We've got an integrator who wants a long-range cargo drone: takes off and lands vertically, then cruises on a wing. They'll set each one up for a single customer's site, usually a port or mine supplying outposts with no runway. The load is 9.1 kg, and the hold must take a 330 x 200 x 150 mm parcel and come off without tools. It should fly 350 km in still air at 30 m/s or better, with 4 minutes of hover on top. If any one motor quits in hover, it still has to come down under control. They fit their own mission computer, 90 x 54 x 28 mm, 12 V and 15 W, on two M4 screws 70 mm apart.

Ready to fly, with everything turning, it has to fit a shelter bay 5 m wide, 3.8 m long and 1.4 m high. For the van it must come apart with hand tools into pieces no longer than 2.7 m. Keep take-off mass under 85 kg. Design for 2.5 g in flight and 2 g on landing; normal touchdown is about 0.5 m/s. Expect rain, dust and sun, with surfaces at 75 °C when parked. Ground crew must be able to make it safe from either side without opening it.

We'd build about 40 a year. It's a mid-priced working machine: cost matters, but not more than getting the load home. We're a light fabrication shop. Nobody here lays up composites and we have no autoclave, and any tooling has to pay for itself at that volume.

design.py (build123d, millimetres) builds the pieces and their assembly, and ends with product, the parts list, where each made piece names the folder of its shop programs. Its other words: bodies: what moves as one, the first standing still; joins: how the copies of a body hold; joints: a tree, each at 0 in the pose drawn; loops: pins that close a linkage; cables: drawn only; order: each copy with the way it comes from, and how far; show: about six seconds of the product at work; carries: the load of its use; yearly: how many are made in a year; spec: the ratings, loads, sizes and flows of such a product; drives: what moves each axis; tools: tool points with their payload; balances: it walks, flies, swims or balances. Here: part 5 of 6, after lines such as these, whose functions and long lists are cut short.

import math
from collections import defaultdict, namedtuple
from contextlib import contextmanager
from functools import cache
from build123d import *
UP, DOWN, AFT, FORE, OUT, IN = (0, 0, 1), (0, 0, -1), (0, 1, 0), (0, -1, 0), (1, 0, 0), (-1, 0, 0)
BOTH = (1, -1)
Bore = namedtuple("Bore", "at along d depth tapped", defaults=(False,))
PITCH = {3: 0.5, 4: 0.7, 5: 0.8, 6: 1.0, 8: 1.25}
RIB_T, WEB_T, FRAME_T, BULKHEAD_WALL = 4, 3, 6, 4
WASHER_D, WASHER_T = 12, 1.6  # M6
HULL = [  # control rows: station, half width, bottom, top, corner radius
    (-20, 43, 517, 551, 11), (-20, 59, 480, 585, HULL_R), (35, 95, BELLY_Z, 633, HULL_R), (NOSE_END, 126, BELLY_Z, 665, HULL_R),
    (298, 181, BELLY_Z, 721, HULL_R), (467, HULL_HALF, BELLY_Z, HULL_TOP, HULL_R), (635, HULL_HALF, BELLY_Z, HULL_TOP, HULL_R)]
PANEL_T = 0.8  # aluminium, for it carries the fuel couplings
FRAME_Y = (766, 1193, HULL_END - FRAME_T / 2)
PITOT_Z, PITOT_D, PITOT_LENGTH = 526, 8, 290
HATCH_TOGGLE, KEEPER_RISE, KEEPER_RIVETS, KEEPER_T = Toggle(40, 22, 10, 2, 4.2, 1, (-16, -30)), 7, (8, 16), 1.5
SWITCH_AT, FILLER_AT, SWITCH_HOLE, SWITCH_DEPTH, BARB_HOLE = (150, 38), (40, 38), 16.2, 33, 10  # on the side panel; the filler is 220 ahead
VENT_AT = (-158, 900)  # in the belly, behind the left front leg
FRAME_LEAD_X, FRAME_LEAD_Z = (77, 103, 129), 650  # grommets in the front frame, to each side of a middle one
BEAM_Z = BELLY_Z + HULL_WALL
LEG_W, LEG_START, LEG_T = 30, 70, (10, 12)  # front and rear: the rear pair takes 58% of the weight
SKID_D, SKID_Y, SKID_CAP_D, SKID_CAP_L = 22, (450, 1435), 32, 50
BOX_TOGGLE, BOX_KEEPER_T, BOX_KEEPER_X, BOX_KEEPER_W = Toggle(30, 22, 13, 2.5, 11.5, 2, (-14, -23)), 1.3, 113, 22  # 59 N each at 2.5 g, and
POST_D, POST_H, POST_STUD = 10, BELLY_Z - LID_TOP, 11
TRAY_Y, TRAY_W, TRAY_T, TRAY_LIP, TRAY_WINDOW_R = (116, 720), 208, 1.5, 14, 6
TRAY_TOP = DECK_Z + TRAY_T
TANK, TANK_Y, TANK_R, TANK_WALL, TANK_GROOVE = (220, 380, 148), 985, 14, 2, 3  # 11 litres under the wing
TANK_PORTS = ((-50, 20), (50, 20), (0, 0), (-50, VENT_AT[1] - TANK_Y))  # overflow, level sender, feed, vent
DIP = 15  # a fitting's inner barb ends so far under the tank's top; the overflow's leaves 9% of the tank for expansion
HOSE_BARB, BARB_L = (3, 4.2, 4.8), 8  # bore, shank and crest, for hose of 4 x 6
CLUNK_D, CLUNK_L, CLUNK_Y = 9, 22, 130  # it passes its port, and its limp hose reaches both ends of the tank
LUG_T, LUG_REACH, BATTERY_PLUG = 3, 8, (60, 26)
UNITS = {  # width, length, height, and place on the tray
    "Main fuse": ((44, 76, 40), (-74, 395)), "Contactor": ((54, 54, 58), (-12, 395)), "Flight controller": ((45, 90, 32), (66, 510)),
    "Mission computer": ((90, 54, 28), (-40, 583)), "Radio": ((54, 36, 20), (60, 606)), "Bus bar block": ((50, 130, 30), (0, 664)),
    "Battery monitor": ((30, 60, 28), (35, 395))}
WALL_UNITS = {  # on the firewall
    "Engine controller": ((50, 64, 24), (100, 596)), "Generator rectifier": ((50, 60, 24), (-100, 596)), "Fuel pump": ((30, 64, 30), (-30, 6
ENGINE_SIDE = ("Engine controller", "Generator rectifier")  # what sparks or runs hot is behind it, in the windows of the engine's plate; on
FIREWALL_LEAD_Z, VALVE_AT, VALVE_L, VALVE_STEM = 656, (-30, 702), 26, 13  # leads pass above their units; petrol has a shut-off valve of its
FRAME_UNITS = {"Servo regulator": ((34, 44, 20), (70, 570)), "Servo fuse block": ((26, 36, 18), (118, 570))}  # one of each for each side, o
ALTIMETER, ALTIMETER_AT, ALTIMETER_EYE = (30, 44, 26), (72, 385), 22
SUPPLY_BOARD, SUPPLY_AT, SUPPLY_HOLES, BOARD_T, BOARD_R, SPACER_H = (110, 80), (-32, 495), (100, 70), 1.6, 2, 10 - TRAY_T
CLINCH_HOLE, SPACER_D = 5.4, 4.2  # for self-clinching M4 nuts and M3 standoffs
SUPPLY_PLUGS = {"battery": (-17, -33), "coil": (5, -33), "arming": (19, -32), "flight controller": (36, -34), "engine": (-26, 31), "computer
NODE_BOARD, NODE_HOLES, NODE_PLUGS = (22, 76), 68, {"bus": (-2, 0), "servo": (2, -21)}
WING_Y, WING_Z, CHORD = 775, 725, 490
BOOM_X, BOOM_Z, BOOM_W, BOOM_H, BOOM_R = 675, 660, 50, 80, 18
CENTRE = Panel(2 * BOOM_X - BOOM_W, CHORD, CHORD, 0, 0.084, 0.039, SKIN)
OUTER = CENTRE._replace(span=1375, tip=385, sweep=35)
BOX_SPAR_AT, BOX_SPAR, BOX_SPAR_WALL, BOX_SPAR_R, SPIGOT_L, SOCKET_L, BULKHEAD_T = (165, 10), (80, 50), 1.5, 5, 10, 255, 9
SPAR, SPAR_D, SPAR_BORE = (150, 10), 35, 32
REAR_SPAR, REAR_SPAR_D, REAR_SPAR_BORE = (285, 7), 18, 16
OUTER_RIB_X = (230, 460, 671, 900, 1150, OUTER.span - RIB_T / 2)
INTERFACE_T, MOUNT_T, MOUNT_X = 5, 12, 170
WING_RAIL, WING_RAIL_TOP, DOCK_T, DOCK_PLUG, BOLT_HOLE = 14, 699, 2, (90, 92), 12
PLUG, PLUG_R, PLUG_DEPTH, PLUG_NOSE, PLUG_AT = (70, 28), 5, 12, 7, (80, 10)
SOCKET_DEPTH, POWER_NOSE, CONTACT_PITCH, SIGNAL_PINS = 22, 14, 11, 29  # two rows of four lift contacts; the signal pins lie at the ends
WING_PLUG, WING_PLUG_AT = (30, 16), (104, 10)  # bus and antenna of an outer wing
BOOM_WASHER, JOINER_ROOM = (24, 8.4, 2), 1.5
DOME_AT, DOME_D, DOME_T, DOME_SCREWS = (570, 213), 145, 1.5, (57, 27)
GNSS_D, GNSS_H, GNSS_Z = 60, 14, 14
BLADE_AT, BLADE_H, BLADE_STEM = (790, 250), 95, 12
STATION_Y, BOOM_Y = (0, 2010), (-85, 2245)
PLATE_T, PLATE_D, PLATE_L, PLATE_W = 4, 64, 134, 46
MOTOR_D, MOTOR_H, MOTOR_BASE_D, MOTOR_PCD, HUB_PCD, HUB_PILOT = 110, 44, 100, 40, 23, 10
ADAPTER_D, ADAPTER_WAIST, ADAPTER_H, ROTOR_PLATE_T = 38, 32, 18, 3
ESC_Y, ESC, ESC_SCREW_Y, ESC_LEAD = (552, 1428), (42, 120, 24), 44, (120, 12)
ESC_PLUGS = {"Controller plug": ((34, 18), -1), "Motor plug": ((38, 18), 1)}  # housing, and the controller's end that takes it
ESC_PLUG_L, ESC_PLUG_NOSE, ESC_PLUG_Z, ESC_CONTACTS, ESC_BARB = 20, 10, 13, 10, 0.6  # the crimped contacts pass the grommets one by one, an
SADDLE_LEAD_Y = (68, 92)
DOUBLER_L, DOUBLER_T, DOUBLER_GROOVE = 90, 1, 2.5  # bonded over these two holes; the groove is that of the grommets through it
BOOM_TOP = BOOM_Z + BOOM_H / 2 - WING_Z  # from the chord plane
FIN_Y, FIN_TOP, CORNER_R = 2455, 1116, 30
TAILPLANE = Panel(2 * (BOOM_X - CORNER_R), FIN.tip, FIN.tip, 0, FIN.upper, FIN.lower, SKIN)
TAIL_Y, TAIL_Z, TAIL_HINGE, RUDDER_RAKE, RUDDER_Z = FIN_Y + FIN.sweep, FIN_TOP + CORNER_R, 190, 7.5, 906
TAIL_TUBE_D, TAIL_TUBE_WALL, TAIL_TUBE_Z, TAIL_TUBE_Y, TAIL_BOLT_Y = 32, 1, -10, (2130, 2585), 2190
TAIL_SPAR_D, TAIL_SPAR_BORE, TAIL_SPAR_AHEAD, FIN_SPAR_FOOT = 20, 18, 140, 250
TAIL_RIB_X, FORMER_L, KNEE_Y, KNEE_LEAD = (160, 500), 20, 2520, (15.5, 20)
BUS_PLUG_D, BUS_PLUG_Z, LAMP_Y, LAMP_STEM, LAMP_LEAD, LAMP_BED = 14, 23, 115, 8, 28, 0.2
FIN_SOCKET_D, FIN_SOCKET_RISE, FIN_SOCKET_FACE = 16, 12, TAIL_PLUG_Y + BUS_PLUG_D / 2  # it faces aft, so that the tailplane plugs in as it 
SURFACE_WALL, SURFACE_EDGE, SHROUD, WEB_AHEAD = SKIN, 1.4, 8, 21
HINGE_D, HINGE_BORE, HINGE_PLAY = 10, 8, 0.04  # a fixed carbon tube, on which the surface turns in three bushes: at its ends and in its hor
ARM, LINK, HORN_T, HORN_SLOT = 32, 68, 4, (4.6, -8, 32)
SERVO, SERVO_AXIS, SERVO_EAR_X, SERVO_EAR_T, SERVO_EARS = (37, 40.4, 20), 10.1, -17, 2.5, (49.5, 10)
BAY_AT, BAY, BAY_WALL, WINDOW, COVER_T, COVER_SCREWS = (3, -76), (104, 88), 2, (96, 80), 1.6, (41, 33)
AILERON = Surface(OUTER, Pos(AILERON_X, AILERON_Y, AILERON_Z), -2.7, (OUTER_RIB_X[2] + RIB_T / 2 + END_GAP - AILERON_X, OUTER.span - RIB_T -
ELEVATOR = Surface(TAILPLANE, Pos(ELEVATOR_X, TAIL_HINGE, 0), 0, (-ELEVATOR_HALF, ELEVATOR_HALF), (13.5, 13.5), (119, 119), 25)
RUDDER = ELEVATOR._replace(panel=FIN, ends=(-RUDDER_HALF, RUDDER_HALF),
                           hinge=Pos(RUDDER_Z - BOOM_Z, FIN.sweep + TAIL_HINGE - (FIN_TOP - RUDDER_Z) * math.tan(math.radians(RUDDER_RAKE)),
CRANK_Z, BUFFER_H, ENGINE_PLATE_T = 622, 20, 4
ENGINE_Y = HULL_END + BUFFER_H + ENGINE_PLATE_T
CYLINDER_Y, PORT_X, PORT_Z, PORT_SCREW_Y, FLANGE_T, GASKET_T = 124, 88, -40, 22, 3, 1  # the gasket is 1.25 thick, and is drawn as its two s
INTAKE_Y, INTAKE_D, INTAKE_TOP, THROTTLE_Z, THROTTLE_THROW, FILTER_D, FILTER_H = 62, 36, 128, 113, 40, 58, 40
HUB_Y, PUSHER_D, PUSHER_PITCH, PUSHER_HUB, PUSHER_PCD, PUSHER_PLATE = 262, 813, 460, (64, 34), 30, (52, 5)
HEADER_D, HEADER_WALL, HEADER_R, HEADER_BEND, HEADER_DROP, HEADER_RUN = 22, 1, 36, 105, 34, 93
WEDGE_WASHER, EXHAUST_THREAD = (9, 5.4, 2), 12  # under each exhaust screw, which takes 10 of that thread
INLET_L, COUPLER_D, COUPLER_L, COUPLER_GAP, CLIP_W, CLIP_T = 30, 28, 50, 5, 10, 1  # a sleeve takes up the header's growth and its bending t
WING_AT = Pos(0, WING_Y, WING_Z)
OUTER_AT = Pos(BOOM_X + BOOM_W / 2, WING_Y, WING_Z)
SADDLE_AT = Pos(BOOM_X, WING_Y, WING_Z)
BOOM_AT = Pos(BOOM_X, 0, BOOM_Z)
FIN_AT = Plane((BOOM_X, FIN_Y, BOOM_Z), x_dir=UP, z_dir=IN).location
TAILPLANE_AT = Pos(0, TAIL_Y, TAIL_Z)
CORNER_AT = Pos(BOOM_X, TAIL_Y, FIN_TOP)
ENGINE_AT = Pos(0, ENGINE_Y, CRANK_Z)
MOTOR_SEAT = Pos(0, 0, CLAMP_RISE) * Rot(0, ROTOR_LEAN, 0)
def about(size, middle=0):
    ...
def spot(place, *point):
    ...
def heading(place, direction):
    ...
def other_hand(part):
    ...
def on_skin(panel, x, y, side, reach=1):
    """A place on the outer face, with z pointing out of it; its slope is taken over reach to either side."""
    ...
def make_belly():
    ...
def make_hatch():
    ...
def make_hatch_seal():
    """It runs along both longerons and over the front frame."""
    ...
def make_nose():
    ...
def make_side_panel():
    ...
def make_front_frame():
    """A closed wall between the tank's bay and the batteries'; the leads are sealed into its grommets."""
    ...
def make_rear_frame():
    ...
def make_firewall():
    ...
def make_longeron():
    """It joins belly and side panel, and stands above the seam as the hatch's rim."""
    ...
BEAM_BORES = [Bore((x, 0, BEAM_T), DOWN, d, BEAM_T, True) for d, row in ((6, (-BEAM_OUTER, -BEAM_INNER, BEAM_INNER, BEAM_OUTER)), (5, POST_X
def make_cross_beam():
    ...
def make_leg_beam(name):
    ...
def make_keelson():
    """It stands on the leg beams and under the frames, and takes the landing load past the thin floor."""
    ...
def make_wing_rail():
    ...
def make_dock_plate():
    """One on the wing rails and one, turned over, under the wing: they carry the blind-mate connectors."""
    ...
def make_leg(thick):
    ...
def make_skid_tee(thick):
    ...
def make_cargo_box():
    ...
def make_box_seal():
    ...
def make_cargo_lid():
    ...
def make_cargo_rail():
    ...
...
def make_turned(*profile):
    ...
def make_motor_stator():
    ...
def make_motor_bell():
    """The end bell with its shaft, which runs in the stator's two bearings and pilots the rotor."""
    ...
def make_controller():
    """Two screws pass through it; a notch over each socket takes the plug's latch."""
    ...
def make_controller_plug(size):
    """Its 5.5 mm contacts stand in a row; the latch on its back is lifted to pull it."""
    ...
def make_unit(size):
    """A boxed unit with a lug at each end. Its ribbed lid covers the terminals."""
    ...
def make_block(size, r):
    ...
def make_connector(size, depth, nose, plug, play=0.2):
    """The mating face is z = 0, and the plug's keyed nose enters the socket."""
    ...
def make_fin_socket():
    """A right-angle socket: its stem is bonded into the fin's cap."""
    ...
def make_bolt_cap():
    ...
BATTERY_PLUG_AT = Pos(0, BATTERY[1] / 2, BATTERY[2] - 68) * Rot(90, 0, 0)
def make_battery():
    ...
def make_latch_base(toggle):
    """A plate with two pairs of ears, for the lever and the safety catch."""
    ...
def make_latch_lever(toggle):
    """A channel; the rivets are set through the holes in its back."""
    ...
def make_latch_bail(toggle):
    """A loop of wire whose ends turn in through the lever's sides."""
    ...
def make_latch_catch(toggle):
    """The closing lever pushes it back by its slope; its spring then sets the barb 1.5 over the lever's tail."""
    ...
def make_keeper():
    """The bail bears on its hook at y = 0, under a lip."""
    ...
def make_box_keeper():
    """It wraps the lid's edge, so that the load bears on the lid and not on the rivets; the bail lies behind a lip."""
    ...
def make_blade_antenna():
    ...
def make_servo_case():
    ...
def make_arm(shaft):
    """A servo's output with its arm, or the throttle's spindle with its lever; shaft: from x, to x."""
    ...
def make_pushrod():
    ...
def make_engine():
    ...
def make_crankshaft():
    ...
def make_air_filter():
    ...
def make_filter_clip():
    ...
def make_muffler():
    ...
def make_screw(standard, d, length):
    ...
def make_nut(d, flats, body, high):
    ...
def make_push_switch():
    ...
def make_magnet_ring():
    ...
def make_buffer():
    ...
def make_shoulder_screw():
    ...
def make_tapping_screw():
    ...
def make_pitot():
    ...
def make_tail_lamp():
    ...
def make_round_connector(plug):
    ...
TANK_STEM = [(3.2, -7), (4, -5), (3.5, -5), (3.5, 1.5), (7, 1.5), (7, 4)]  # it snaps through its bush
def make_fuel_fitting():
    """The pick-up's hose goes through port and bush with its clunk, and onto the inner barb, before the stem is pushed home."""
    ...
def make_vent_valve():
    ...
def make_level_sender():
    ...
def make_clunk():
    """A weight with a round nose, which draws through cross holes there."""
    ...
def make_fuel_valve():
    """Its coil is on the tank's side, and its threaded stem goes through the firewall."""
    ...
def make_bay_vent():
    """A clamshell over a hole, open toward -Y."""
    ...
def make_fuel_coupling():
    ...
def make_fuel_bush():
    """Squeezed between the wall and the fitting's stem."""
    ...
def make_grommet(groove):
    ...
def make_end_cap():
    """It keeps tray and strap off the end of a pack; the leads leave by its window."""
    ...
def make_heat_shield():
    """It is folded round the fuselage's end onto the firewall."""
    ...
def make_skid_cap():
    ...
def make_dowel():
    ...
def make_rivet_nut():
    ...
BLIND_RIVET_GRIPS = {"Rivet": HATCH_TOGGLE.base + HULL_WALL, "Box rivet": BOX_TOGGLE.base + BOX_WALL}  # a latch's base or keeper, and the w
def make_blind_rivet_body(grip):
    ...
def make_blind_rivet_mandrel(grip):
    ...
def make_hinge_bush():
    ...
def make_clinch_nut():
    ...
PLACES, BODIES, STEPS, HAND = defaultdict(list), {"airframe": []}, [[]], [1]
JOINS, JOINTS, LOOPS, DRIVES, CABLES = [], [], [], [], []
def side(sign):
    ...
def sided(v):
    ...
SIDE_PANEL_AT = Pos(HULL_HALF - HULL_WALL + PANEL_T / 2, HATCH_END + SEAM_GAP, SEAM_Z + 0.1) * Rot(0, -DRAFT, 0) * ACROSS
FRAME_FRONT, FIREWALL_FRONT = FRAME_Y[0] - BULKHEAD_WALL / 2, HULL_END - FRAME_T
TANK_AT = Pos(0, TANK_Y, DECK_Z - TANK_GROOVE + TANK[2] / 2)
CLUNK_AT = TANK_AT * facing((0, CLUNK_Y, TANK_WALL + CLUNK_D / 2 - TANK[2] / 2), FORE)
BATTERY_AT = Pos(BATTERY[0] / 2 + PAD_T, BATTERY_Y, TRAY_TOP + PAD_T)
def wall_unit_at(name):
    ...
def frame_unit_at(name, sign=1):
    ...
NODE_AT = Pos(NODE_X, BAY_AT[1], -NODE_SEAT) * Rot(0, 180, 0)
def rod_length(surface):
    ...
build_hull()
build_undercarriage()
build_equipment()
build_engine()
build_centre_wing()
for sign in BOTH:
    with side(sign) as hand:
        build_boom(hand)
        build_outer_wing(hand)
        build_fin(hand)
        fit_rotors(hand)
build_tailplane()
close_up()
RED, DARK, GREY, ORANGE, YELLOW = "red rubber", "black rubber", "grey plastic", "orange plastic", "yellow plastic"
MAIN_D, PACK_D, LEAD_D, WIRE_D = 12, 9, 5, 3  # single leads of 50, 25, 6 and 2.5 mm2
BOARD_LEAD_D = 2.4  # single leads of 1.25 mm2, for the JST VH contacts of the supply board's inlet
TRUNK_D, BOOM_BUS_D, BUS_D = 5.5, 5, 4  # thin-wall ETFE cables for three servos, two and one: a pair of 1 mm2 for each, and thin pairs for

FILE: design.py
SIGNAL_D, IGNITION_D, HOSE_D = 2.5, 5, 6  # the hose has a bore of 4
PHASES = ((0, 2.9), (2.5, -1.45), (-2.5, -1.45))  # three leads bundled in a triangle
CEILING = FRAME_LEAD_Z  # the level on which leads pass over the tank
CONTACTS = [((k - 1.5) * CONTACT_PITCH, row * CONTACT_PITCH / 2, finish) for k in range(4) for row, finish in ((-1, RED), (1, DARK))]  # a pair for each motor


def cable(d, finish, *points):
    """A lead from corner to corner, bent to a little over three diameters."""
    points = [Vector(sided(p)) for p in points]
    ways = [(b - a).normalized() for a, b in zip(points, points[1:])]
    through = [(points[0], ways[0])]
    for corner, a, b in zip(points[1:], ways, ways[1:]):
        cut = 3.15 * d * math.tan(math.radians(a.get_angle(b)) / 2)
        through += [(corner - a * cut, a), (corner + b * cut, b)]
    through.append((points[-1], ways[-1]))
    kept = [step for before, step in zip([None, *through], through) if not before or (step[0] - before[0]).length > 0.4]
    CABLES.append({"d": d, "finish": finish, "through": [["airframe", [round(v, 2) for v in p], [round(v, 4) for v in way]] for p, way in kept]})


def along(place, *points):
    return [spot(place, *p) for p in points]


def rise(point, z):
    return point, (point.X, point.Y, z)


def hop(d, finish, a, b, z, *via):
    """Up from one terminal, across at height z, and down to the other."""
    cable(d, finish, *rise(a, z), *[(x, y, z) for x, y in via], *rise(b, z)[::-1])


def lid(name, x=0, y=0):
    return spot(unit_at(name), x, y, UNITS[name][0][2])


def outlet(name, x=0):
    u, v = SUPPLY_PLUGS[name]
    return Vector(SUPPLY_AT[0] + u + x, SUPPLY_AT[1] + v, TRAY_TOP + SPACER_H + BOARD_T)


def terminal(name, x, z, out=None):
    """A point of a unit on the firewall: from the unit's middle, and out from the wall or on its lid."""
    return spot(wall_unit_at(name), 0, z, out or WALL_UNITS[name][0][2]) + Vector(x, 0, 0)


def through_firewall(name, dx, dz):
    """Aft through the grommet above a unit on the engine's side, and down into its top."""
    end = terminal(name, dx, WALL_UNITS[name][0][1] / 2, 15)
    return [Vector(end.X, y, FIREWALL_LEAD_Z + dz) for y in (FIREWALL_FRONT - 30, end.Y)] + [end]


def over_tank(name, dx, dz):
    way = through_firewall(name, dx, dz)
    return [(0.8 * way[0].X, FRAME_Y[0] + 80, CEILING - 14 + dz), (way[0].X, FRAME_Y[1] - 20, CEILING - 14 + dz), *way]


def dock(x, y):
    return Vector(DOCK_PLUG[0] + x, WING_Y + DOCK_PLUG[1] + y, WING_RAIL_TOP + DOCK_T - SOCKET_DEPTH)


def through_frame(x, dx, dz):
    """Straight aft through the front frame's grommet at x."""
    return [Vector(x + dx, FRAME_Y[0] + dy, CEILING + dz) for dy in (-24, 24)]


def aft(start, *points):
    """Up from a terminal to the level of the first point, and on from there."""
    return [*rise(start, points[0].Z), *points]


def up_to(end, z):
    return rise(end, z)[::-1]


def on_frame(name, x, z, sign=1):
    """A point on the lid of a unit on the front frame."""
    return spot(frame_unit_at(name, sign), x, z, FRAME_UNITS[name][0][2])


def wire_power():
    x, back, z = spot(BATTERY_AT * BATTERY_PLUG_AT, 0, 0, -PLUG_DEPTH)
    fuse, block, monitor, over = "Main fuse", "Bus bar block", "Battery monitor", 612
    for sign, turn, inlet, dip in ((-1, 12, -10, 24), (1, 26, 10, 0)):
        cable(PACK_D, RED, (sign * x - 14, back, z), (sign * x - 14, back + turn, z), *up_to(lid(fuse, inlet, -27), z))
        cable(PACK_D, DARK, (sign * x + 14, back, z), (sign * x + 14, back + 18, z), *up_to(lid(monitor, 7 * sign, -12), z - dip))
        cable(SIGNAL_D, GREY, (sign * x, back, z), (sign * x, back + 9, z), *up_to(lid(monitor, 9 * sign, -26), z - 36))  # thermistor
    hop(MAIN_D, DARK, lid(monitor, 0, 18), lid(block, -12, -14), over)
    hop(SIGNAL_D, RED, lid(fuse, 14, -2), lid(monitor, -12, 2), 548)
    hop(SIGNAL_D, GREY, lid(monitor, 12, 2), lid("Flight controller", 0, -36), 524)
    hop(MAIN_D, RED, lid(fuse, -6, 28), lid("Contactor", 0, -13), z + 3)
    hop(MAIN_D, RED, lid("Contactor", 0, 13), lid(block, -12, 0), over)
    for sign in BOTH:
        with side(sign):
            for k, (u, v, finish) in enumerate(CONTACTS):
                way = through_frame(FRAME_LEAD_X[k // 4], 3 if k // 2 % 2 else -3, -math.copysign(3, v))
                cable(LEAD_D, finish, *aft(lid(block, 2 * v, -26 - k // 2 * 10), *way), *up_to(dock(u, v), way[0].Z))
    ways = [lid(fuse, 14, y) for y in (6, 14, 22, 30)]
    returns = [lid(block, 16, y) for y in (12, 4, -4, -12)]
    hop(BOARD_LEAD_D, RED, ways[0], outlet("battery", -2), 536)
    hop(BOARD_LEAD_D, DARK, returns[0], outlet("battery", 2), 540)
    for finish, start, dx in ((RED, ways[1], -5), (DARK, returns[1], -1.5)):
        cable(WIRE_D, finish, *aft(start, *through_frame(0, dx, -3.5)), *over_tank("Generator rectifier", dx + 3, 0))
    for sign, way, back in zip((-1, 1), ways[2:], returns[2:]):
        for finish, start, z in ((RED, way, -14), (DARK, back, -18)):
            end = on_frame("Servo regulator", 0, z, sign)
            cable(WIRE_D, finish, *aft(start, end + Vector(FORE) * 24, end))

def wire_avionics():
    pilot = "Flight controller"
    hop(BUS_D, GREY, outlet("flight controller"), lid(pilot, -13, -36), 536)
    hop(WIRE_D, GREY, outlet("computer"), lid("Mission computer", 20, -12), 528)
    hop(WIRE_D, GREY, outlet("radio"), lid("Radio", -19, -10), 534)
    for finish, dx in ((RED, -1.5), (DARK, 1.5)):
        hop(SIGNAL_D, finish, outlet("coil", dx), lid("Contactor", dx - 19, 10), 560)
    hop(SIGNAL_D, GREY, lid(pilot, -16, 36), lid("Mission computer", 38, 10), 524)
    hop(SIGNAL_D, GREY, lid(pilot, 16, 36), lid("Radio", 19, -10), 530)
    hop(SIGNAL_D, GREY, Vector(*ALTIMETER_AT, BEAM_Z + ALTIMETER[2]), lid(pilot, 10, -36), 530)
    over = TRAY_TOP + BATTERY_STRAP[1] + 4
    cable(SIGNAL_D, GREY, (0, HULL[0][0] + 22, PITOT_Z), (0, 40, PITOT_Z), (0, 105, over), (0, 330, over), *up_to(lid(pilot, 0, -22), over))
    for sign in BOTH:
        with side(sign):
            def from_pilot(x, y):
                point = lid(pilot, x, y)
                return Vector(sign * point.X, point.Y, point.Z)
            way, radio = through_frame(FRAME_LEAD_X[2], -3, 3), lid("Radio", 10 * sign, 8)
            cable(BUS_D, GREY, *aft(from_pilot(10 * sign, 16), Vector(FRAME_LEAD_X[2] - 3, 640, CEILING + 3), *way), *up_to(dock(SIGNAL_PINS, -5), CEILING + 3))  # CAN and four pulses
            way = through_frame(FRAME_LEAD_X[2], 3, 3)
            cable(SIGNAL_D, DARK, *aft(Vector(sign * radio.X, radio.Y, radio.Z), Vector(FRAME_LEAD_X[2] + 3, 630, CEILING + 12), *way), *up_to(dock(SIGNAL_PINS, 5), CEILING + 3))
            for finish, z in ((RED, -6), (DARK, -11)):
                ends = on_frame("Servo regulator", 12, z), on_frame("Servo fuse block", -8, z)
                cable(WIRE_D, finish, ends[0], *[(end.X, ends[0].Y - 12, end.Z) for end in ends], ends[1])
            start, way = on_frame("Servo fuse block", 4, 10), through_frame(FRAME_LEAD_X[2], 0, -3.5)
            cable(TRUNK_D, ORANGE, start, start + Vector(FORE) * 30, (way[0].X, start.Y - 30, way[0].Z), *way, (way[0].X, FRAME_Y[0] + 56, CEILING - 12), *up_to(dock(-SIGNAL_PINS, 0), CEILING - 12))
            start = on_frame("Servo regulator", -10, 12)
            cable(SIGNAL_D, ORANGE, start, start + Vector(FORE) * 30, *up_to(from_pilot(10 * sign, -4), start.Z))  # 5 V
    ecu = "Engine controller"
    for d, start, (dx, dz), lane in ((BUS_D, outlet("engine"), (-4, 2), (0, 0)), (SIGNAL_D, lid(pilot, 0, 30), (0, 5), (4.5, -2))):
        cable(d, GREY, *aft(start, *through_frame(0, dx, dz)), *over_tank(ecu, *lane))
    way, sender = through_frame(0, 3, -4), spot(TANK_AT, *TANK_PORTS[1], TANK[2] / 2 + 10)
    cable(SIGNAL_D, GREY, *aft(lid(pilot, 0, 8), *way), *up_to(sender, way[0].Z))
    switch = spot(SIDE_PANEL_AT, *SWITCH_AT, PANEL_T / 2 - SWITCH_DEPTH)
    way = through_frame(0, 4, 1)
    cable(WIRE_D, ORANGE, *aft(outlet("arming"), *way), (way[0].X, switch.Y - 4, switch.Z), switch + Vector(FORE) * 4)
    cable(BUS_D, ORANGE, switch, (-switch.X, switch.Y, switch.Z))
    way = through_firewall(ecu, 4, 3)
    cable(WIRE_D, ORANGE, (-switch.X, switch.Y + 4, switch.Z), (way[0].X, switch.Y + 4, switch.Z), *way)
    cable(SIGNAL_D, GREY, *[terminal(name, -s * WALL_UNITS[name][0][0] / 2, 0, 8) for name, s in zip(ENGINE_SIDE, BOTH)])  # enable and start


def wire_engine():
    """The ignition leads stay at or under the crankshaft's level, and the petrol hose above the crankcase, 80 and more away."""
    ecu, pump = "Engine controller", "Fuel pump"
    for s, start, under in ((1, terminal(ecu, 14, -6), []), (-1, terminal(ecu, -14, -22), [(50, 35, -80), (-60, 35, -80)])):
        cap = (s * 162, CYLINDER_Y + 8 * s - 30, 0)
        cable(IGNITION_D, DARK, start, start + Vector(AFT) * 18, *along(ENGINE_AT, *under, (cap[0], 52, 0), cap))
    start = terminal("Generator rectifier", 10, 20)
    cable(LEAD_D, DARK, start, start + Vector(AFT) * 30, spot(ENGINE_AT, -61.5, 36, 20.5))
    start = terminal(ecu, -14, 22)
    cable(BUS_D, GREY, start, start + Vector(AFT) * 30, *along(ENGINE_AT, (78, 60, 88), (50, 96, 88), (7, 96, 88)))  # injector and sensors
    cable(SIGNAL_D, ORANGE, *rise(terminal(ecu, -18, WALL_UNITS[ecu][0][1] / 2, 12), CRANK_Z + 60),
          *along(ENGINE_AT, (30, -14, 85), (30, -16, THROTTLE_Z), (LINK - SERVO_AXIS, -16, THROTTLE_Z)))
    plus, minus = (terminal(pump, 8, WALL_UNITS[pump][0][1] / 2, out) for out in (20, 24))
    for finish, lane, end in ((RED, (-5, -1.5), plus), (DARK, (-2.5, -5), minus), (GREY, (-4, 3), Vector(VALVE_AT[0], FIREWALL_FRONT - 20, VALVE_AT[1] - 9))):
        way = through_firewall(ecu, *lane)[:0:-1]
        cable(SIGNAL_D, finish, *way, (way[1].X, end.Y, way[1].Z), *up_to(end, way[1].Z))


def lay_hoses():
    pump, header = "Fuel pump", "Header tank"
    overflow, _, feed, vent = (spot(TANK_AT, *at, TANK[2] / 2 + TANK_STEM[-1][1] + BARB_L) for at in TANK_PORTS)
    filler = spot(SIDE_PANEL_AT, *FILLER_AT, -15)
    into_bay = [filler, Vector(152, filler.Y, filler.Z), Vector(148, filler.Y + 70, CEILING + 4)]
    inlet = terminal(header, 16, 34)
    cable(HOSE_D, YELLOW, *into_bay, (128, TANK_Y + 90, CEILING + 4), (inlet.X, FRAME_Y[1] - 40, inlet.Z), inlet)
    cable(HOSE_D, YELLOW, *[(-p.X, p.Y, p.Z) for p in into_bay], (-140, overflow.Y - 50, CEILING + 4), *up_to(overflow, CEILING + 8))
    hop(HOSE_D, YELLOW, vent, Vector(*VENT_AT, BEAM_Z + TANK_STEM[-1][1] + BARB_L), CEILING + 30)  # its crest lies above the couplings
    stem, clunk = spot(TANK_AT, *TANK_PORTS[2], TANK[2] / 2 - DIP), spot(CLUNK_AT, 0, 0, CLUNK_L + BARB_L)
    cable(HOSE_D, YELLOW, *rise(stem, clunk.Z), clunk)
    crown = terminal(header, -16, 40)
    cable(HOSE_D, YELLOW, *rise(feed, CEILING + 8), (crown.X, FRAME_Y[1] - 40, crown.Z), crown)
    for z in (-12, 12):  # suction and return
        cable(HOSE_D, YELLOW, terminal(header, -WALL_UNITS[header][0][0] / 2, z, 16), terminal(pump, WALL_UNITS[pump][0][0] / 2, z, 16))
    start, (x, z) = terminal(pump, 0, 22), VALVE_AT
    turn = FIREWALL_FRONT - VALVE_L - BARB_L - 22
    cable(HOSE_D, YELLOW, start, (start.X, turn, start.Z), (x, turn, z), (x, FIREWALL_FRONT - VALVE_L - BARB_L, z))
    cable(HOSE_D, YELLOW, (x, FIREWALL_FRONT + VALVE_STEM + BARB_L, z), (x, ENGINE_Y + 16, z), *along(ENGINE_AT, (-44, 96, 88), (-7, 96, 88)))  # in a fire sleeve


def node_plug(frame, name):
    x, v = NODE_PLUGS[name]
    return spot(frame * NODE_AT, x, v * HAND[-1], BOARD_T + 2.1)


def wire_bay(frame, *approach):
    """The bus comes in by the window in the bay's end wall; a short lead goes on to the servo."""
    plug = node_plug(frame, "bus")
    cable(BUS_D, GREY, *approach, plug + heading(frame, (29, 0, 3)), plug + heading(frame, OUT) * 16, plug)
    plug = node_plug(frame, "servo")
    cable(BUS_D, GREY, spot(frame, -7, SERVO_AXIS - LINK - SERVO[1] / 2 - 17 * HAND[-1], 6), plug - heading(frame, OUT) * 11, plug)


def wire_wing():
    end, floor = CENTRE.span / 2 - SOCKET_DEPTH, WING_RAIL_TOP + DOCK_T + PLUG_DEPTH - WING_Z
    leads = [(LEAD_D, finish, u, v, 22 - k // 2 * 6) for k, (u, v, finish) in enumerate(CONTACTS)]
    for d, finish, u, v, z in (*leads, (BUS_D, GREY, SIGNAL_PINS, -5, 1), (SIGNAL_D, DARK, SIGNAL_PINS, 5, -1), (TRUNK_D, ORANGE, -SIGNAL_PINS, 0, 19)):
        x, y, last = DOCK_PLUG[0] + u, DOCK_PLUG[1] + v, (PLUG_AT[0] - u, PLUG_AT[1] - v)
        cable(d, finish, *along(WING_AT, (x, y, floor), (x, y, z), (MOUNT_X + 40, y, z), (end - 50, *last), (end, *last)))
    frame, (y, z) = OUTER_AT * hinge_frame(AILERON), WING_PLUG_AT

    def under_spar(dz, more):
        return along(OUTER_AT, (PLUG_DEPTH, y + more, z), (24, y + more, z), (42 - more, SPAR[0] - 24, -11.5), (42 - more, SPAR[0] + 26, -11.5), (48 - more, WING_LANE + more, dz), (100, WING_LANE + more, dz))
    wire_bay(frame, *under_spar(4, 0), *along(OUTER_AT, (OUTER_RIB_X[4] - 18, WING_LANE, 4)))
    cable(SIGNAL_D, GREY, *under_spar(3, 8), *along(OUTER_AT, (*DOME_AT, 3), (*DOME_AT, GNSS_Z)))
    stem = spot(on_skin(OUTER, *BLADE_AT, -1), 0, 0, -10)
    cable(SIGNAL_D, DARK, *under_spar(7, 12), *along(OUTER_AT, (OUTER_RIB_X[2] + 20, WING_LANE + 14, 7), (stem.X, stem.Y, 8), stem))


def wire_boom():
    back, (y, z) = BOOM_W / 2 - 0.2 - PLUG_DEPTH, PLUG_AT
    for way, hole, esc_y, station in zip((-1, 1), SADDLE_LEAD_Y, ESC_Y, STATION_Y):
        for s in BOTH:  # on each boom the left controller feeds the upper motor
            deck = -s * HAND[-1]
            level, out = deck * ESC_LEAD[1], BOOM_W / 2 + ESC_PLUG_Z

            def through_wall(end, pin, dy, dz):
                """From the boom's inside, through its side, to a contact of the plug in the controller's end."""
                plug = ESC[1] / 2 + ESC_PLUG_L
                steps = ((10, ESC_LEAD[0] + 10 + dy, level + dz), (out - 1, ESC_LEAD[0] - 8 + dy, level + dz), (out, plug + 8, pin), (out, plug, pin))
                return along(BOOM_AT, *[(s * x, esc_y + end * reach, height) for x, reach, height in steps])
            contact = y + way * CONTACT_PITCH + s * CONTACT_PITCH / 2
            for d, finish, x, start, dy, dz, lag in (
                    (LEAD_D, RED, 3.2, (contact, z + 5.5), 2.8, 2.6, -1), (LEAD_D, DARK, -2.4, (contact, z - 5.5), 2.8, -2.6, -1), (SIGNAL_D, GREY, 0.4, (y - SIGNAL_PINS, z + 5 + s), 6.6, 0, 4)):
                down = hole + s * dy
                cable(d, finish, *along(SADDLE_AT, (-back, *start), (max(x, 0), start[0], start[1] - 6), (x, down, BOOM_TOP + 8)),
                      *along(BOOM_AT, (x, WING_Y + down, level + dz), (s * 10, WING_Y + down + way * 50, level + dz)), *through_wall(-way, 3 * dz, lag, dz))
            base = spot(BOOM_AT * Pos(0, station, 0) * Rot(90 - 90 * deck, 0, 0) * MOTOR_SEAT, 0, 0, PLATE_T)
            for u, v in PHASES:
                height = level - deck * way * v
                cable(LEAD_D, DARK, *through_wall(way, u and math.copysign(ESC_CONTACTS, u), 1.2 * v, u)[::-1],
                      *along(BOOM_AT, (u, station - way * 60, height), (u, station + v, height)), base + Vector(u, v, 0))
    for d, finish, start, dy in ((BUS_D, GREY, (y + SIGNAL_PINS, z + 2), 4), (SIGNAL_D, DARK, (y + SIGNAL_PINS, z - 4), 10)):
        cable(d, finish, *along(SADDLE_AT, (-back, *start), (back, WING_PLUG_AT[0] + dy, start[1])))
    hole = SADDLE_LEAD_Y[1]
    cable(BOOM_BUS_D, GREY, *along(SADDLE_AT, (back, hole + 2, z), (7, hole + 2, z - 7), (-5.8, hole, BOOM_TOP + 8)),
          *along(BOOM_AT, (-5.8, WING_Y + hole, BUS_PLUG_Z), (12, WING_Y + hole + 60, BUS_PLUG_Z), (12, STATION_Y[1] + 30, BUS_PLUG_Z), (0, TAIL_TUBE_Y[0] - 30, BUS_PLUG_Z), (0, BOOM_Y[1] - PLUG_DEPTH, BUS_PLUG_Z)))


def wire_tail():
    frame, (x, z) = FIN_AT * RUDDER.hinge, KNEE_LEAD

    def past_knee(s, y):
        return [*along(BOOM_AT, (2.5 * s, BOOM_Y[1] + PLUG_DEPTH, BUS_PLUG_Z), (2.5 * s, BOOM_Y[1] + 50, BUS_PLUG_Z), (s * x, KNEE_Y - 60, z), (s * x, KNEE_Y + 58, z)), *along(frame, (FIN_RIB_X + 22, y, 0))]
    wire_bay(frame, *past_knee(-1, BAY_AT[1]))
    cable(BUS_D, GREY, *past_knee(1, FIN_WAY[0][1]), *along(frame, *FIN_WAY), *FIN_WAY_TOP)

    def round_corner(dz):
        start = FIN_SOCKET_FACE + PLUG_DEPTH
        return along(CORNER_AT, (0, start, FIN_SOCKET_RISE + dz), (0, start + 15, FIN_SOCKET_RISE + dz), (-CORNER_R, start + 12, CORNER_R + dz), (-2 * CORNER_R, start + 8, CORNER_R + dz))
    wire_bay(TAILPLANE_AT * ELEVATOR.hinge, *round_corner(-2.5))
    cable(SIGNAL_D, ORANGE, *round_corner(2.5), *along(TAILPLANE_AT, *LAMP_WAY, (30, LAMP_Y, 12 * HAND[-1]), (LAMP_STEM / 2, LAMP_Y, 12 * HAND[-1])))


wire_power()
wire_avionics()
wire_engine()
lay_hoses()
for sign in BOTH:
    with side(sign):
        wire_wing()
        wire_boom()
        wire_tail()

TUBES = {  # roll-wrapped carbon, bought by the length: outside, bore, length
    "Spar socket": (SPAR_D, SPAR_BORE, SOCKET_L),
    "Centre rear spar": (REAR_SPAR_D, REAR_SPAR_BORE, CENTRE.span),
    "Outer spar": (SPAR_D, SPAR_BORE, OUTER_RIB_X[4] + RIB_T),
    "Outer rear spar": (REAR_SPAR_D, REAR_SPAR_BORE, OUTER_RIB_X[2] + RIB_T / 2),
    "Tailplane spar": (TAIL_SPAR_D, TAIL_SPAR_BORE, TAILPLANE.span),
    "Fin spar": (TAIL_SPAR_D, TAIL_SPAR_BORE, FIN_SPAR_L),
    "Skid tube": (SKID_D, SKID_D - 3, SKID_Y[1] - SKID_Y[0]),
    "Aileron hinge rod": (HINGE_D - HINGE_PLAY, HINGE_BORE, rod_length(AILERON)),
    "Rudder hinge rod": (HINGE_D - HINGE_PLAY, HINGE_BORE, rod_length(RUDDER)),
    "Elevator hinge rod": (HINGE_D - HINGE_PLAY, HINGE_BORE, TAILPLANE.span),
}


def copies(name, piece):
    return [place * piece for place in PLACES[name]]


if __name__ == "__main__":
    assembly = Compound(children=[
        *copies("Belly", make_belly()),  # Belly
        *copies("Hatch", make_hatch()),  # Hatch
        *copies("Nose", make_nose()),  # Nose
        *copies("Side panel", make_side_panel()),  # Side panel
        *copies("Front frame", make_front_frame()),  # Front frame
        *copies("Rear frame", make_rear_frame()),  # Rear frame
        *copies("Firewall", make_firewall()),  # Firewall
        *copies("Longeron", make_longeron()),  # Longeron
        *copies("Cross beam", make_cross_beam()),  # Cross beam
        *copies("Wing rail", make_wing_rail()),  # Wing rail
        *copies("Dock plate", make_dock_plate()),  # Dock plate
        *copies("Leg", make_leg(LEG_T[0])),  # Leg
        *copies("Rear leg", make_leg(LEG_T[1])),  # Rear leg
        *copies("Skid tee", make_skid_tee(LEG_T[0])),  # Skid tee
        *copies("Rear skid tee", make_skid_tee(LEG_T[1])),  # Rear skid tee
        *copies("Cargo box", make_cargo_box()),  # Cargo box
        *copies("Cargo lid", make_cargo_lid()),  # Cargo lid
        *copies("Cargo rail", make_cargo_rail()),  # Cargo rail
        *copies("Cargo post", make_cargo_post()),  # Cargo post
        *copies("Tray", make_tray()),  # Tray
        *copies("Battery strap", make_battery_strap()),  # Battery strap
        *copies("Tank strap", make_strap(*TANK_STRAP)),  # Tank strap
        *copies("Fuel tank", make_fuel_tank()),  # Fuel tank
        *copies("Supply board", make_board(SUPPLY_BOARD, SUPPLY_POINTS)),  # Supply board
        *copies("Node board", make_board(NODE_BOARD, NODE_POINTS, NODE_PEGS)),  # Node board
        *copies("Centre upper skin", make_skin(CENTRE, 1, about(CENTRE.span), "centre upper")),  # Centre upper skin
        *copies("Centre lower skin", make_skin(CENTRE, -1, about(CENTRE.span), "centre lower")),  # Centre lower skin
        *copies("Outer upper skin right", make_skin(OUTER, 1, (0, OUTER.span), "outer upper")),  # Outer upper skin right
        *copies("Outer upper skin left", other_hand(make_skin(OUTER, 1, (0, OUTER.span), "outer upper"))),  # Outer upper skin left
        *copies("Outer lower skin right", make_skin(OUTER, -1, (0, OUTER.span), "outer lower")),  # Outer lower skin right
        *copies("Outer lower skin left", other_hand(make_skin(OUTER, -1, (0, OUTER.span), "outer lower"))),  # Outer lower skin left
        *copies("Outer rib 1", make_wing_rib(OUTER_RIB_X[0])),  # Outer rib 1
        *copies("Outer rib 2", make_wing_rib(OUTER_RIB_X[1])),  # Outer rib 2
        *copies("Outer rib 3", make_wing_rib(OUTER_RIB_X[2])),  # Outer rib 3
        *copies("Outer rib 4", make_wing_rib(OUTER_RIB_X[3])),  # Outer rib 4
        *copies("Outer rib 5", make_wing_rib(OUTER_RIB_X[4])),  # Outer rib 5
        *copies("Outer rib 6", make_wing_rib(OUTER_RIB_X[5])),  # Outer rib 6
        *copies("Interface rib", make_interface_rib()),  # Interface rib
        *copies("Centre end rib right", other_hand(make_centre_end_rib())),  # Centre end rib right
        *copies("Centre end rib left", make_centre_end_rib()),  # Centre end rib left
        *copies("Wing mount", make_wing_mount()),  # Wing mount
        *copies("Spar bulkhead", make_spar_bulkhead()),  # Spar bulkhead
        *copies("Joiner", make_joiner(*JOINER)),  # Joiner
        *copies("Rear joiner", make_joiner(*REAR_JOINER)),  # Rear joiner
        *copies("Joiner collar", make_tube(*COLLARS["Joiner collar"])),  # Joiner collar
        *copies("Rear joiner collar", make_tube(*COLLARS["Rear joiner collar"])),  # Rear joiner collar
        *copies("Lock stud", make_lock_stud()),  # Lock stud
        *copies("Boom pin", make_boom_pin("Boom pin")),  # Boom pin
        *copies("Rear boom pin", make_boom_pin("Rear boom pin")),  # Rear boom pin
        *copies("Boom spacer", make_tube(*BOOM_SPACER)),  # Boom spacer
        *copies("Wing tip front right", make_wing_tip(-1)),  # Wing tip front right
        *copies("Wing tip front left", other_hand(make_wing_tip(-1))),  # Wing tip front left
        *copies("Wing tip rear right", make_wing_tip(1)),  # Wing tip rear right
        *copies("Wing tip rear left", other_hand(make_wing_tip(1))),  # Wing tip rear left
        *copies("Antenna cover right", make_antenna_cover()),  # Antenna cover right
        *copies("Antenna cover left", other_hand(make_antenna_cover())),  # Antenna cover left
        *copies("Antenna well right", make_antenna_well()),  # Antenna well right
        *copies("Antenna well left", other_hand(make_antenna_well())),  # Antenna well left
        *copies("Aileron skin A", make_surface_skin(AILERON)),  # Aileron skin A
        *copies("Aileron skin B", other_hand(make_surface_skin(AILERON))),  # Aileron skin B
        *copies("Elevator skin", make_surface_skin(ELEVATOR)),  # Elevator skin
        *copies("Rudder skin", make_surface_skin(RUDDER)),  # Rudder skin
        *copies("Aileron root rib", make_end_rib(AILERON, 0)),  # Aileron root rib
        *copies("Aileron tip rib", make_end_rib(AILERON, 1)),  # Aileron tip rib
        *copies("Tail surface rib", make_end_rib(ELEVATOR, 0)),  # Tail surface rib
        *copies("Aileron horn", make_horn_rib(AILERON)),  # Aileron horn
        *copies("Tail surface horn", make_horn_rib(ELEVATOR)),  # Tail surface horn
        *copies("Aileron web", make_web(AILERON)),  # Aileron web
        *copies("Elevator web", make_web(ELEVATOR)),  # Elevator web
        *copies("Rudder web", make_web(RUDDER)),  # Rudder web
        *copies("Aileron servo bay right", make_servo_bay(AILERON)),  # Aileron servo bay right
        *copies("Aileron servo bay left", other_hand(make_servo_bay(AILERON))),  # Aileron servo bay left
        *copies("Elevator servo bay", make_servo_bay(ELEVATOR)),  # Elevator servo bay
        *copies("Rudder servo bay", make_servo_bay(RUDDER)),  # Rudder servo bay
        *copies("Servo carrier right", make_servo_carrier()),  # Servo carrier right
        *copies("Servo carrier left", other_hand(make_servo_carrier())),  # Servo carrier left
        *copies("Servo cover", make_cover(True)),  # Servo cover
        *copies("Access cover", make_cover(False)),  # Access cover
        *copies("Boom", make_boom()),  # Boom
        *copies("Boom doubler", make_boom_doubler()),  # Boom doubler
        *copies("Boom clamp", make_boom_clamp()),  # Boom clamp
        *copies("Boom nose", make_boom_nose()),  # Boom nose
        *copies("Motor clamp", make_motor_clamp()),  # Motor clamp
        *copies("Motor plate", make_motor_plate()),  # Motor plate
        *copies("Rotor adapter", make_rotor_adapter()),  # Rotor adapter
        *copies("Rotor plate", make_hub_plate(ADAPTER_D, ROTOR_PLATE_T, HUB_PCD, 4, 4)),  # Rotor plate
        *copies("Pod outer shell", make_pod_shell(1)),  # Pod outer shell
        *copies("Pod inner shell", make_pod_shell(-1)),  # Pod inner shell
        *copies("Controller cover", make_controller_cover()),  # Controller cover
        *copies("Saddle rib", make_saddle_rib()),  # Saddle rib
        *copies("Saddle front right", make_saddle_fairing(-1)),  # Saddle front right
        *copies("Saddle front left", other_hand(make_saddle_fairing(-1))),  # Saddle front left
        *copies("Saddle rear right", make_saddle_fairing(1)),  # Saddle rear right
        *copies("Saddle rear left", other_hand(make_saddle_fairing(1))),  # Saddle rear left
        *copies("Tail socket", make_tail_socket()),  # Tail socket
        *copies("Tail tube", make_tail_tube()),  # Tail tube
        *copies("Fin skin A", make_fin_skin()),  # Fin skin A
        *copies("Fin skin B", other_hand(make_fin_skin())),  # Fin skin B
        *copies("Tail former", make_tail_former()),  # Tail former
        *copies("Fin knee", make_fin_knee()),  # Fin knee
        *copies("Fin lower rib", make_fin_rib(True)),  # Fin lower rib
        *copies("Fin upper rib", make_fin_rib(False)),  # Fin upper rib
        *copies("Fin cap", make_fin_cap()),  # Fin cap
        *copies("Tailplane upper skin", make_skin(TAILPLANE, 1, about(TAILPLANE.span), "tail upper", TAIL_HINGE - SHROUD)),  # Tailplane upper skin
        *copies("Tailplane lower skin", make_skin(TAILPLANE, -1, about(TAILPLANE.span), "tail lower", TAIL_HINGE - SHROUD)),  # Tailplane lower skin
        *copies("Tailplane rib", make_tail_rib("plain")),  # Tailplane rib
        *copies("Tailplane middle rib", make_tail_rib("middle")),  # Tailplane middle rib
        *copies("Tailplane end rib", make_tail_rib("end")),  # Tailplane end rib
        *copies("Tail corner right", make_tail_corner()),  # Tail corner right
        *copies("Tail corner left", other_hand(make_tail_corner())),  # Tail corner left
        *copies("Engine plate", make_engine_plate()),  # Engine plate
        *copies("Header right", make_header()),  # Header right
        *copies("Header left", other_hand(make_header())),  # Header left
        *copies("Header flange", make_header_flange()),  # Header flange
        *copies("Pusher", make_pusher()),  # Pusher
        *copies("Pusher plate", make_hub_plate(*PUSHER_PLATE, PUSHER_PCD, 6, 5)),  # Pusher plate
        *copies("Leg beam", make_leg_beam("Leg beam")),  # Leg beam
        *copies("Rear leg beam", make_leg_beam("Rear leg beam")),  # Rear leg beam
        *copies("Keelson", make_keelson()),  # Keelson
        *copies("Motor stator", make_motor_stator()),  # Motor stator
        *copies("Motor bell", make_motor_bell()),  # Motor bell
        *copies("Motor magnet ring", make_magnet_ring()),  # Motor magnet ring
        *copies("Lift rotor CCW", make_lift_rotor()),  # Lift rotor CCW
        *copies("Lift rotor CW", other_hand(make_lift_rotor())),  # Lift rotor CW
        *copies("Speed controller", make_controller()),  # Speed controller
        *copies("Controller plug", make_controller_plug(ESC_PLUGS["Controller plug"][0])),  # Controller plug
        *copies("Motor plug", make_controller_plug(ESC_PLUGS["Motor plug"][0])),  # Motor plug
        *copies("Engine", make_engine()),  # Engine
        *copies("Crankshaft", make_crankshaft()),  # Crankshaft
        *copies("Throttle lever", make_arm((0, INTAKE_Y + SERVO_EAR_X + 10))),  # Throttle lever
        *copies("Air filter", make_air_filter()),  # Air filter
        *copies("Filter clip", make_filter_clip()),  # Filter clip
        *copies("Muffler right", make_muffler()),  # Muffler right
        *copies("Muffler left", other_hand(make_muffler())),  # Muffler left
        *copies("Engine buffer", make_buffer()),  # Engine buffer
        *copies("Servo", make_servo_case()),  # Servo
        *copies("Servo arm", make_arm((-12, 0))),  # Servo arm
        *copies("Pushrod", make_pushrod()),  # Pushrod
        *copies("Shoulder screw", make_shoulder_screw()),  # Shoulder screw
        *copies("Hinge bush", make_hinge_bush()),  # Hinge bush
        *copies("Battery", make_battery()),  # Battery

        *copies("Main fuse", make_unit(UNITS["Main fuse"][0])),  # Main fuse
        *copies("Contactor", make_unit(UNITS["Contactor"][0])),  # Contactor
        *copies("Bus bar block", make_unit(UNITS["Bus bar block"][0])),  # Bus bar block
        *copies("Servo regulator", make_unit(FRAME_UNITS["Servo regulator"][0])),  # Servo regulator
        *copies("Servo fuse block", make_unit(FRAME_UNITS["Servo fuse block"][0])),  # Servo fuse block
        *copies("Battery monitor", make_unit(UNITS["Battery monitor"][0])),  # Battery monitor
        *copies("Flight controller", make_unit(UNITS["Flight controller"][0])),  # Flight controller
        *copies("Mission computer", make_unit(UNITS["Mission computer"][0])),  # Mission computer
        *copies("Radio", make_unit(UNITS["Radio"][0])),  # Radio
        *copies("Engine controller", make_unit(WALL_UNITS["Engine controller"][0])),  # Engine controller
        *copies("Generator rectifier", make_unit(WALL_UNITS["Generator rectifier"][0])),  # Generator rectifier
        *copies("Fuel pump", make_unit(WALL_UNITS["Fuel pump"][0])),  # Fuel pump
        *copies("Altimeter", make_block(ALTIMETER, 2)),  # Altimeter
        *copies("Pitot probe", make_pitot()),  # Pitot probe
        *copies("Satellite antenna", make_block((GNSS_D * 0.75, GNSS_D * 0.75, GNSS_H), 5)),  # Satellite antenna
        *copies("Blade antenna", make_blade_antenna()),  # Blade antenna
        *copies("Tail lamp", make_tail_lamp()),  # Tail lamp
        *copies("Power plug", make_connector(PLUG, PLUG_DEPTH, POWER_NOSE, True)),  # Power plug
        *copies("Power socket", make_connector(PLUG, SOCKET_DEPTH, POWER_NOSE, False)),  # Power socket
        *copies("Wing plug", make_connector(WING_PLUG, PLUG_DEPTH, PLUG_NOSE, True)),  # Wing plug
        *copies("Wing socket", make_connector(WING_PLUG, PLUG_DEPTH, PLUG_NOSE, False)),  # Wing socket
        *copies("Battery plug", make_connector(BATTERY_PLUG, PLUG_DEPTH, POWER_NOSE, True)),  # Battery plug
        *copies("Bus plug", make_round_connector(True)),  # Bus plug
        *copies("Bus socket", make_round_connector(False)),  # Bus socket
        *copies("Fin socket", make_fin_socket()),  # Fin socket
        *copies("Stop switch", make_push_switch()),  # Stop switch
        *copies("Switch nut", make_nut(16, 18, 2.6, 3)),  # Switch nut
        *copies("Fuel coupling", make_fuel_coupling()),  # Fuel coupling
        *copies("Coupling nut", make_nut(10, 16, 4.5, 5)),  # Coupling nut
        *copies("Vent valve", make_vent_valve()),  # Vent valve
        *copies("Level sender", make_level_sender()),  # Level sender
        *copies("Fuel clunk", make_clunk()),  # Fuel clunk
        *copies("Fuel valve", make_fuel_valve()),  # Fuel valve
        *copies("Header tank", make_unit(WALL_UNITS["Header tank"][0])),  # Header tank
        *copies("Bay vent", make_bay_vent()),  # Bay vent
        *copies("Exhaust gasket", make_port_plate(HEADER_D - 2, GASKET_T)),  # Exhaust gasket
        *copies("Exhaust coupler", make_tube(COUPLER_D, HEADER_D - 0.05, COUPLER_L)),  # Exhaust coupler
        *copies("Coupler clip", make_tube(COUPLER_D + 2 * CLIP_T, COUPLER_D - 0.05, CLIP_W)),  # Coupler clip
        *copies("Fuel fitting", make_fuel_fitting()),  # Fuel fitting
        *copies("Fuel bush", make_fuel_bush()),  # Fuel bush
        *copies("Boom grommet", make_grommet(1.6)),  # Boom grommet
        *copies("Saddle grommet", make_grommet(DOUBLER_GROOVE)),  # Saddle grommet
        *copies("Firewall grommet", make_grommet(FRAME_T)),  # Firewall grommet
        *copies("Frame grommet", make_grommet(BULKHEAD_WALL)),  # Frame grommet
        *copies("Foam end cap", make_end_cap()),  # Foam end cap
        *copies("Heat shield", make_heat_shield()),  # Heat shield
        *copies("Hatch seal", make_hatch_seal()),  # Hatch seal
        *copies("Hatch latch", make_latch_base(HATCH_TOGGLE)),  # Hatch latch
        *copies("Hatch latch lever", make_latch_lever(HATCH_TOGGLE)),  # Hatch latch lever
        *copies("Hatch latch bail", make_latch_bail(HATCH_TOGGLE)),  # Hatch latch bail
        *copies("Hatch latch catch", make_latch_catch(HATCH_TOGGLE)),  # Hatch latch catch
        *copies("Latch keeper", make_keeper()),  # Latch keeper
        *copies("Box latch", make_latch_base(BOX_TOGGLE)),  # Box latch
        *copies("Box latch lever", make_latch_lever(BOX_TOGGLE)),  # Box latch lever
        *copies("Box latch bail", make_latch_bail(BOX_TOGGLE)),  # Box latch bail
        *copies("Box latch catch", make_latch_catch(BOX_TOGGLE)),  # Box latch catch
        *copies("Box keeper", make_box_keeper()),  # Box keeper
        *copies("Box seal", make_box_seal()),  # Box seal
        *copies("Skid cap", make_skid_cap()),  # Skid cap
        *copies("Bolt cap", make_bolt_cap()),  # Bolt cap
        *copies("Box foot", make_turned((0, -6), (11.75, -6), (14, 0), (0, 0))),  # Box foot
        *copies("Centre spar", make_centre_spar()),  # Centre spar
        *copies("Spar socket", make_tube(*TUBES["Spar socket"])),  # Spar socket
        *copies("Centre rear spar", make_tube(*TUBES["Centre rear spar"])),  # Centre rear spar
        *copies("Outer spar", make_tube(*TUBES["Outer spar"])),  # Outer spar
        *copies("Outer rear spar", make_tube(*TUBES["Outer rear spar"])),  # Outer rear spar
        *copies("Tailplane spar", make_tube(*TUBES["Tailplane spar"])),  # Tailplane spar
        *copies("Fin spar", make_tube(*TUBES["Fin spar"])),  # Fin spar
        *copies("Skid tube", make_tube(*TUBES["Skid tube"])),  # Skid tube
        *copies("Aileron hinge rod", make_tube(*TUBES["Aileron hinge rod"])),  # Aileron hinge rod
        *copies("Rudder hinge rod", make_tube(*TUBES["Rudder hinge rod"])),  # Rudder hinge rod
        *copies("Elevator hinge rod", make_tube(*TUBES["Elevator hinge rod"])),  # Elevator hinge rod
        *copies("Centre upper core", make_centre_core("Centre", 1)),  # Centre upper core
        *copies("Centre lower core", make_centre_core("Centre", -1)),  # Centre lower core
        *copies("Side upper core", make_centre_core("Side", 1)),  # Side upper core
        *copies("Side lower core", make_centre_core("Side", -1)),  # Side lower core
        *copies("Outer core right", make_outer_core()),  # Outer core right
        *copies("Outer core left", other_hand(make_outer_core())),  # Outer core left
        *copies("Aileron root core", make_surface_core(AILERON, 0)),  # Aileron root core
        *copies("Aileron tip core", make_surface_core(AILERON, 1)),  # Aileron tip core
        *copies("Elevator core", make_surface_core(ELEVATOR, 1)),  # Elevator core
        *copies("Rudder core", make_surface_core(RUDDER, 1)),  # Rudder core
        *copies("Fin core", make_fin_core()),  # Fin core
        *copies("Tailplane core", make_tailplane_core()),  # Tailplane core
        *copies("Cap screw M3x8", make_screw("ISO4762", 3, 8)),  # Cap screw M3x8
        *copies("Cap screw M4x10", make_screw("ISO4762", 4, 10)),  # Cap screw M4x10
        *copies("Cap screw M4x16", make_screw("ISO4762", 4, 16)),  # Cap screw M4x16
        *copies("Cap screw M4x40", make_screw("ISO4762", 4, 40)),  # Cap screw M4x40
        *copies("Cap screw M4x55", make_screw("ISO4762", 4, 55)),  # Cap screw M4x55
        *copies("Cap screw M5x16", make_screw("ISO4762", 5, 16)),  # Cap screw M5x16
        *copies("Cap screw M5x30", make_screw("ISO4762", 5, 30)),  # Cap screw M5x30
        *copies("Cap screw M5x50", make_screw("ISO4762", 5, 50)),  # Cap screw M5x50
        *copies("Cap screw M5x60", make_screw("ISO4762", 5, 60)),  # Cap screw M5x60
        *copies("Cap screw M6x16", make_screw("ISO4762", 6, 16)),  # Cap screw M6x16
        *copies("Cap screw M6x20", make_screw("ISO4762", 6, 20)),  # Cap screw M6x20
        *copies("Cap screw M6x25", make_screw("ISO4762", 6, 25)),  # Cap screw M6x25
        *copies("Cap screw M6x40", make_screw("ISO4762", 6, 40)),  # Cap screw M6x40
        *copies("Cap screw M8x20", make_screw("ISO4762", 8, 20)),  # Cap screw M8x20
        *copies("Button screw M3x6", make_screw("ISO7380", 3, 6)),  # Button screw M3x6
        *copies("Button screw M4x6", make_screw("ISO7380", 4, 6)),  # Button screw M4x6
        *copies("Button screw M4x8", make_screw("ISO7380", 4, 8)),  # Button screw M4x8
        *copies("Button screw M4x16", make_screw("ISO7380", 4, 16)),  # Button screw M4x16
        *copies("Button screw M5x10", make_screw("ISO7380", 5, 10)),  # Button screw M5x10
        *copies("Button screw M5x12", make_screw("ISO7380", 5, 12)),  # Button screw M5x12
        *copies("Button screw M5x30", make_screw("ISO7380", 5, 30)),  # Button screw M5x30
        *copies("Button screw M6x10", make_screw("ISO7380", 6, 10)),  # Button screw M6x10
        *copies("Button screw M6x12", make_screw("ISO7380", 6, 12)),  # Button screw M6x12
        *copies("Tapping screw", make_tapping_screw()),  # Tapping screw
        *copies("Lock nut M4", make_nut(4, 7, 3.2, 5)),  # Lock nut M4
        *copies("Lock nut M5", make_nut(5, 8, 4.7, 6.2)),  # Lock nut M5
        *copies("Lock nut M6", make_nut(6, 10, 5.2, 7)),  # Lock nut M6
        *copies("Thin nut M3", make_nut(3, 5.5, 1.2, 1.5)),  # Thin nut M3
        *copies("Clinch nut", make_clinch_nut()),  # Clinch nut
        *copies("Wave washer M6", make_tube(12, 6.4, 0.5)),  # Wave washer M6
        *copies("Washer M6", make_tube(WASHER_D, 6.4, WASHER_T)),  # Washer M6
        *copies("Large washer M8", make_tube(*BOOM_WASHER)),  # Large washer M8
        *copies("Wedge washer M5", make_tube(*WEDGE_WASHER)),  # Wedge washer M5
        *copies("Dowel", make_dowel()),  # Dowel
        *copies("Rivet nut", make_rivet_nut()),  # Rivet nut
        *copies("Rivet body", make_blind_rivet_body(BLIND_RIVET_GRIPS["Rivet"])),  # Rivet body
        *copies("Rivet mandrel", make_blind_rivet_mandrel(BLIND_RIVET_GRIPS["Rivet"])),  # Rivet mandrel
        *copies("Box rivet body", make_blind_rivet_body(BLIND_RIVET_GRIPS["Box rivet"])),  # Box rivet body
        *copies("Box rivet mandrel", make_blind_rivet_mandrel(BLIND_RIVET_GRIPS["Box rivet"])),  # Box rivet mandrel
        *copies("Board spacer", make_tube(SPACER_D, 3, SPACER_H + TRAY_T)),  # Board spacer
    ])


def made(material, finish, **more):
    return {"material": material, "finish": finish, **more}


def bought(name, material, finish, grams, **more):
    return {"bought": name, "material": material, "finish": finish, "grams": grams, **more}


def carbon(d, bore, length):
    return bought(f"carbon tube {d:.0f} x {bore}, {length:.0f} long", "carbon fibre", "#1c1c1e paint", round(1.55e-3 * math.pi / 4 * (d**2 - bore**2) * length))


def poured(litres, density):
    return bought(f"two-part polyurethane pour resin for rigid closed-cell foam, {density} kg/m3", "rigid polyurethane foam resin", FOAM, round(density * litres, 1))


def male(d, z0, z1):
    return {"male": True, "d": d, "pitch": PITCH[d], "from": [0, 0, z0], "to": [0, 0, z1]}


def fine(is_male, d, z0, z1):
    return {"male": is_male, "d": d, "pitch": 1, "from": [0, 0, z0], "to": [0, 0, z1]}


def taps(bores):
    return [{"male": False, "d": b.d, "pitch": PITCH[b.d], "from": list(b.at), "to": list(Vector(b.at) + Vector(b.along) * b.depth)} for b in bores]


AL6061, AL7075, AL5052 = "aluminium 6061-T6", "aluminium 7075-T6", "aluminium 5052-H32"
BLUE, BLACK, BRIGHT, FOAM = "#2f5aa8 paint", "#1a1a1c paint", "aluminium", "#e6d9a8 plastic"
MOTOR = "brushless outrunner motor 110 x 44, 100 KV, 12S, 3.5 kW, two sealed ball bearings"
ENGINE = "two-stroke twin petrol engine 120 cc, 8 kW, injected, with starter-generator"
RIVET, BOX_RIVET = "blind rivet 3 x 6, dome, aluminium, grip 1.5 to 3.5", "blind rivet 3 x 8, dome, aluminium, grip 3 to 5"
SERVO_NAME = "sealed servo 40 x 20, 12 V, steel gears 300:1, 5 N m"
HATCH_LATCH = "toggle latch 69 x 15, wire bail, with sprung safety catch, stainless, 300 N"
BOX_LATCH = "toggle latch 59 x 19 on a raised base, wire bail, with sprung safety catch, stainless, 500 N"
CORE_LITRES = {
    "Outer core right": 12.1, "Outer core left": 12.1, "Aileron root core": 0.6, "Aileron tip core": 0.35,
    "Elevator core": 0.55, "Rudder core": 0.3, "Fin core": 1.75, "Tailplane core": 2.5}
PIECES = {
    "Belly": made("PC", BLUE),
    "Hatch": made("PC", BLUE),
    "Nose": made("PA12", BLUE),
    "Side panel": made(AL5052, BLUE),
    "Front frame": made("plywood", "birch"),
    "Rear frame": made("plywood", "birch"),
    "Firewall": made("plywood", "black paint"),
    "Longeron": made("plywood", "birch"),
    "Cross beam": made(AL6061, BRIGHT, threads=taps(BEAM_BORES)),
    "Wing rail": made(AL6061, BRIGHT),
    "Dock plate": made(AL5052, BRIGHT),
    "Leg": made(AL7075, BLACK),
    "Rear leg": made(AL7075, BLACK),
    "Skid tee": made(AL6061, BLACK),
    "Rear skid tee": made(AL6061, BLACK),
    "Cargo box": made("ABS", "black plastic"),
    "Cargo lid": made("ABS", "black plastic"),
    "Cargo rail": made(AL5052, BLACK),
    "Cargo post": made(AL6061, BRIGHT, threads=[male(5, POST_H + 2, POST_H + POST_STUD), *taps([Bore((0, 0, 0), UP, 5, POST_THREAD, True)])]),
    "Tray": made(AL5052, "aluminium"),
    "Battery strap": made(AL5052, "aluminium"),
    "Tank strap": made(AL5052, "aluminium"),
    "Fuel tank": made("HDPE", "white plastic"),
    "Supply board": made("FR4", "green"),
    "Node board": made("FR4", "green"),
    "Centre upper skin": made("PC", BLUE),
    "Centre lower skin": made("PC", BLUE),
    "Centre upper core": made("foam", FOAM),
    "Centre lower core": made("foam", FOAM),
    "Side upper core": made("foam", FOAM),
    "Side lower core": made("foam", FOAM),
    "Outer upper skin right": made("PC", BLUE),
    "Outer upper skin left": made("PC", BLUE),
    "Outer lower skin right": made("PC", BLUE),
    "Outer lower skin left": made("PC", BLUE),
    "Outer rib 1": made("plywood", "birch"),
    "Outer rib 2": made("plywood", "birch"),
    "Outer rib 3": made("plywood", BLUE),
    "Outer rib 4": made("plywood", "birch"),
    "Outer rib 5": made("plywood", "birch"),
    "Outer rib 6": made("plywood", BLUE),
    "Interface rib": made(AL7075, BRIGHT, threads=taps(INTERFACE_TAPS)),
    "Centre end rib right": made(AL7075, BRIGHT),
    "Centre end rib left": made(AL7075, BRIGHT),
    "Wing mount": made(AL7075, BRIGHT),
    "Spar bulkhead": made("plywood", "birch"),
    "Joiner": made(AL7075, BRIGHT),
    "Rear joiner": made(AL7075, BRIGHT),
    "Joiner collar": made(AL6061, BRIGHT),
    "Rear joiner collar": made(AL6061, BRIGHT),
    "Lock stud": made("stainless steel 303", "stainless steel", threads=[male(6, -2, -STUD_SHANK)]),
    "Boom pin": made(AL7075, BRIGHT, threads=taps(boom_pin_bores("Boom pin"))),
    "Rear boom pin": made(AL7075, BRIGHT, threads=taps(boom_pin_bores("Rear boom pin"))),
    "Boom spacer": made(AL7075, BRIGHT),
    "Wing tip front right": made("PA12", BLUE),
    "Wing tip front left": made("PA12", BLUE),
    "Wing tip rear right": made("PA12", BLUE),
    "Wing tip rear left": made("PA12", BLUE),
    "Antenna cover right": made("PA12", BLUE),
    "Antenna cover left": made("PA12", BLUE),
    "Antenna well right": made("PA12", "light grey plastic"),
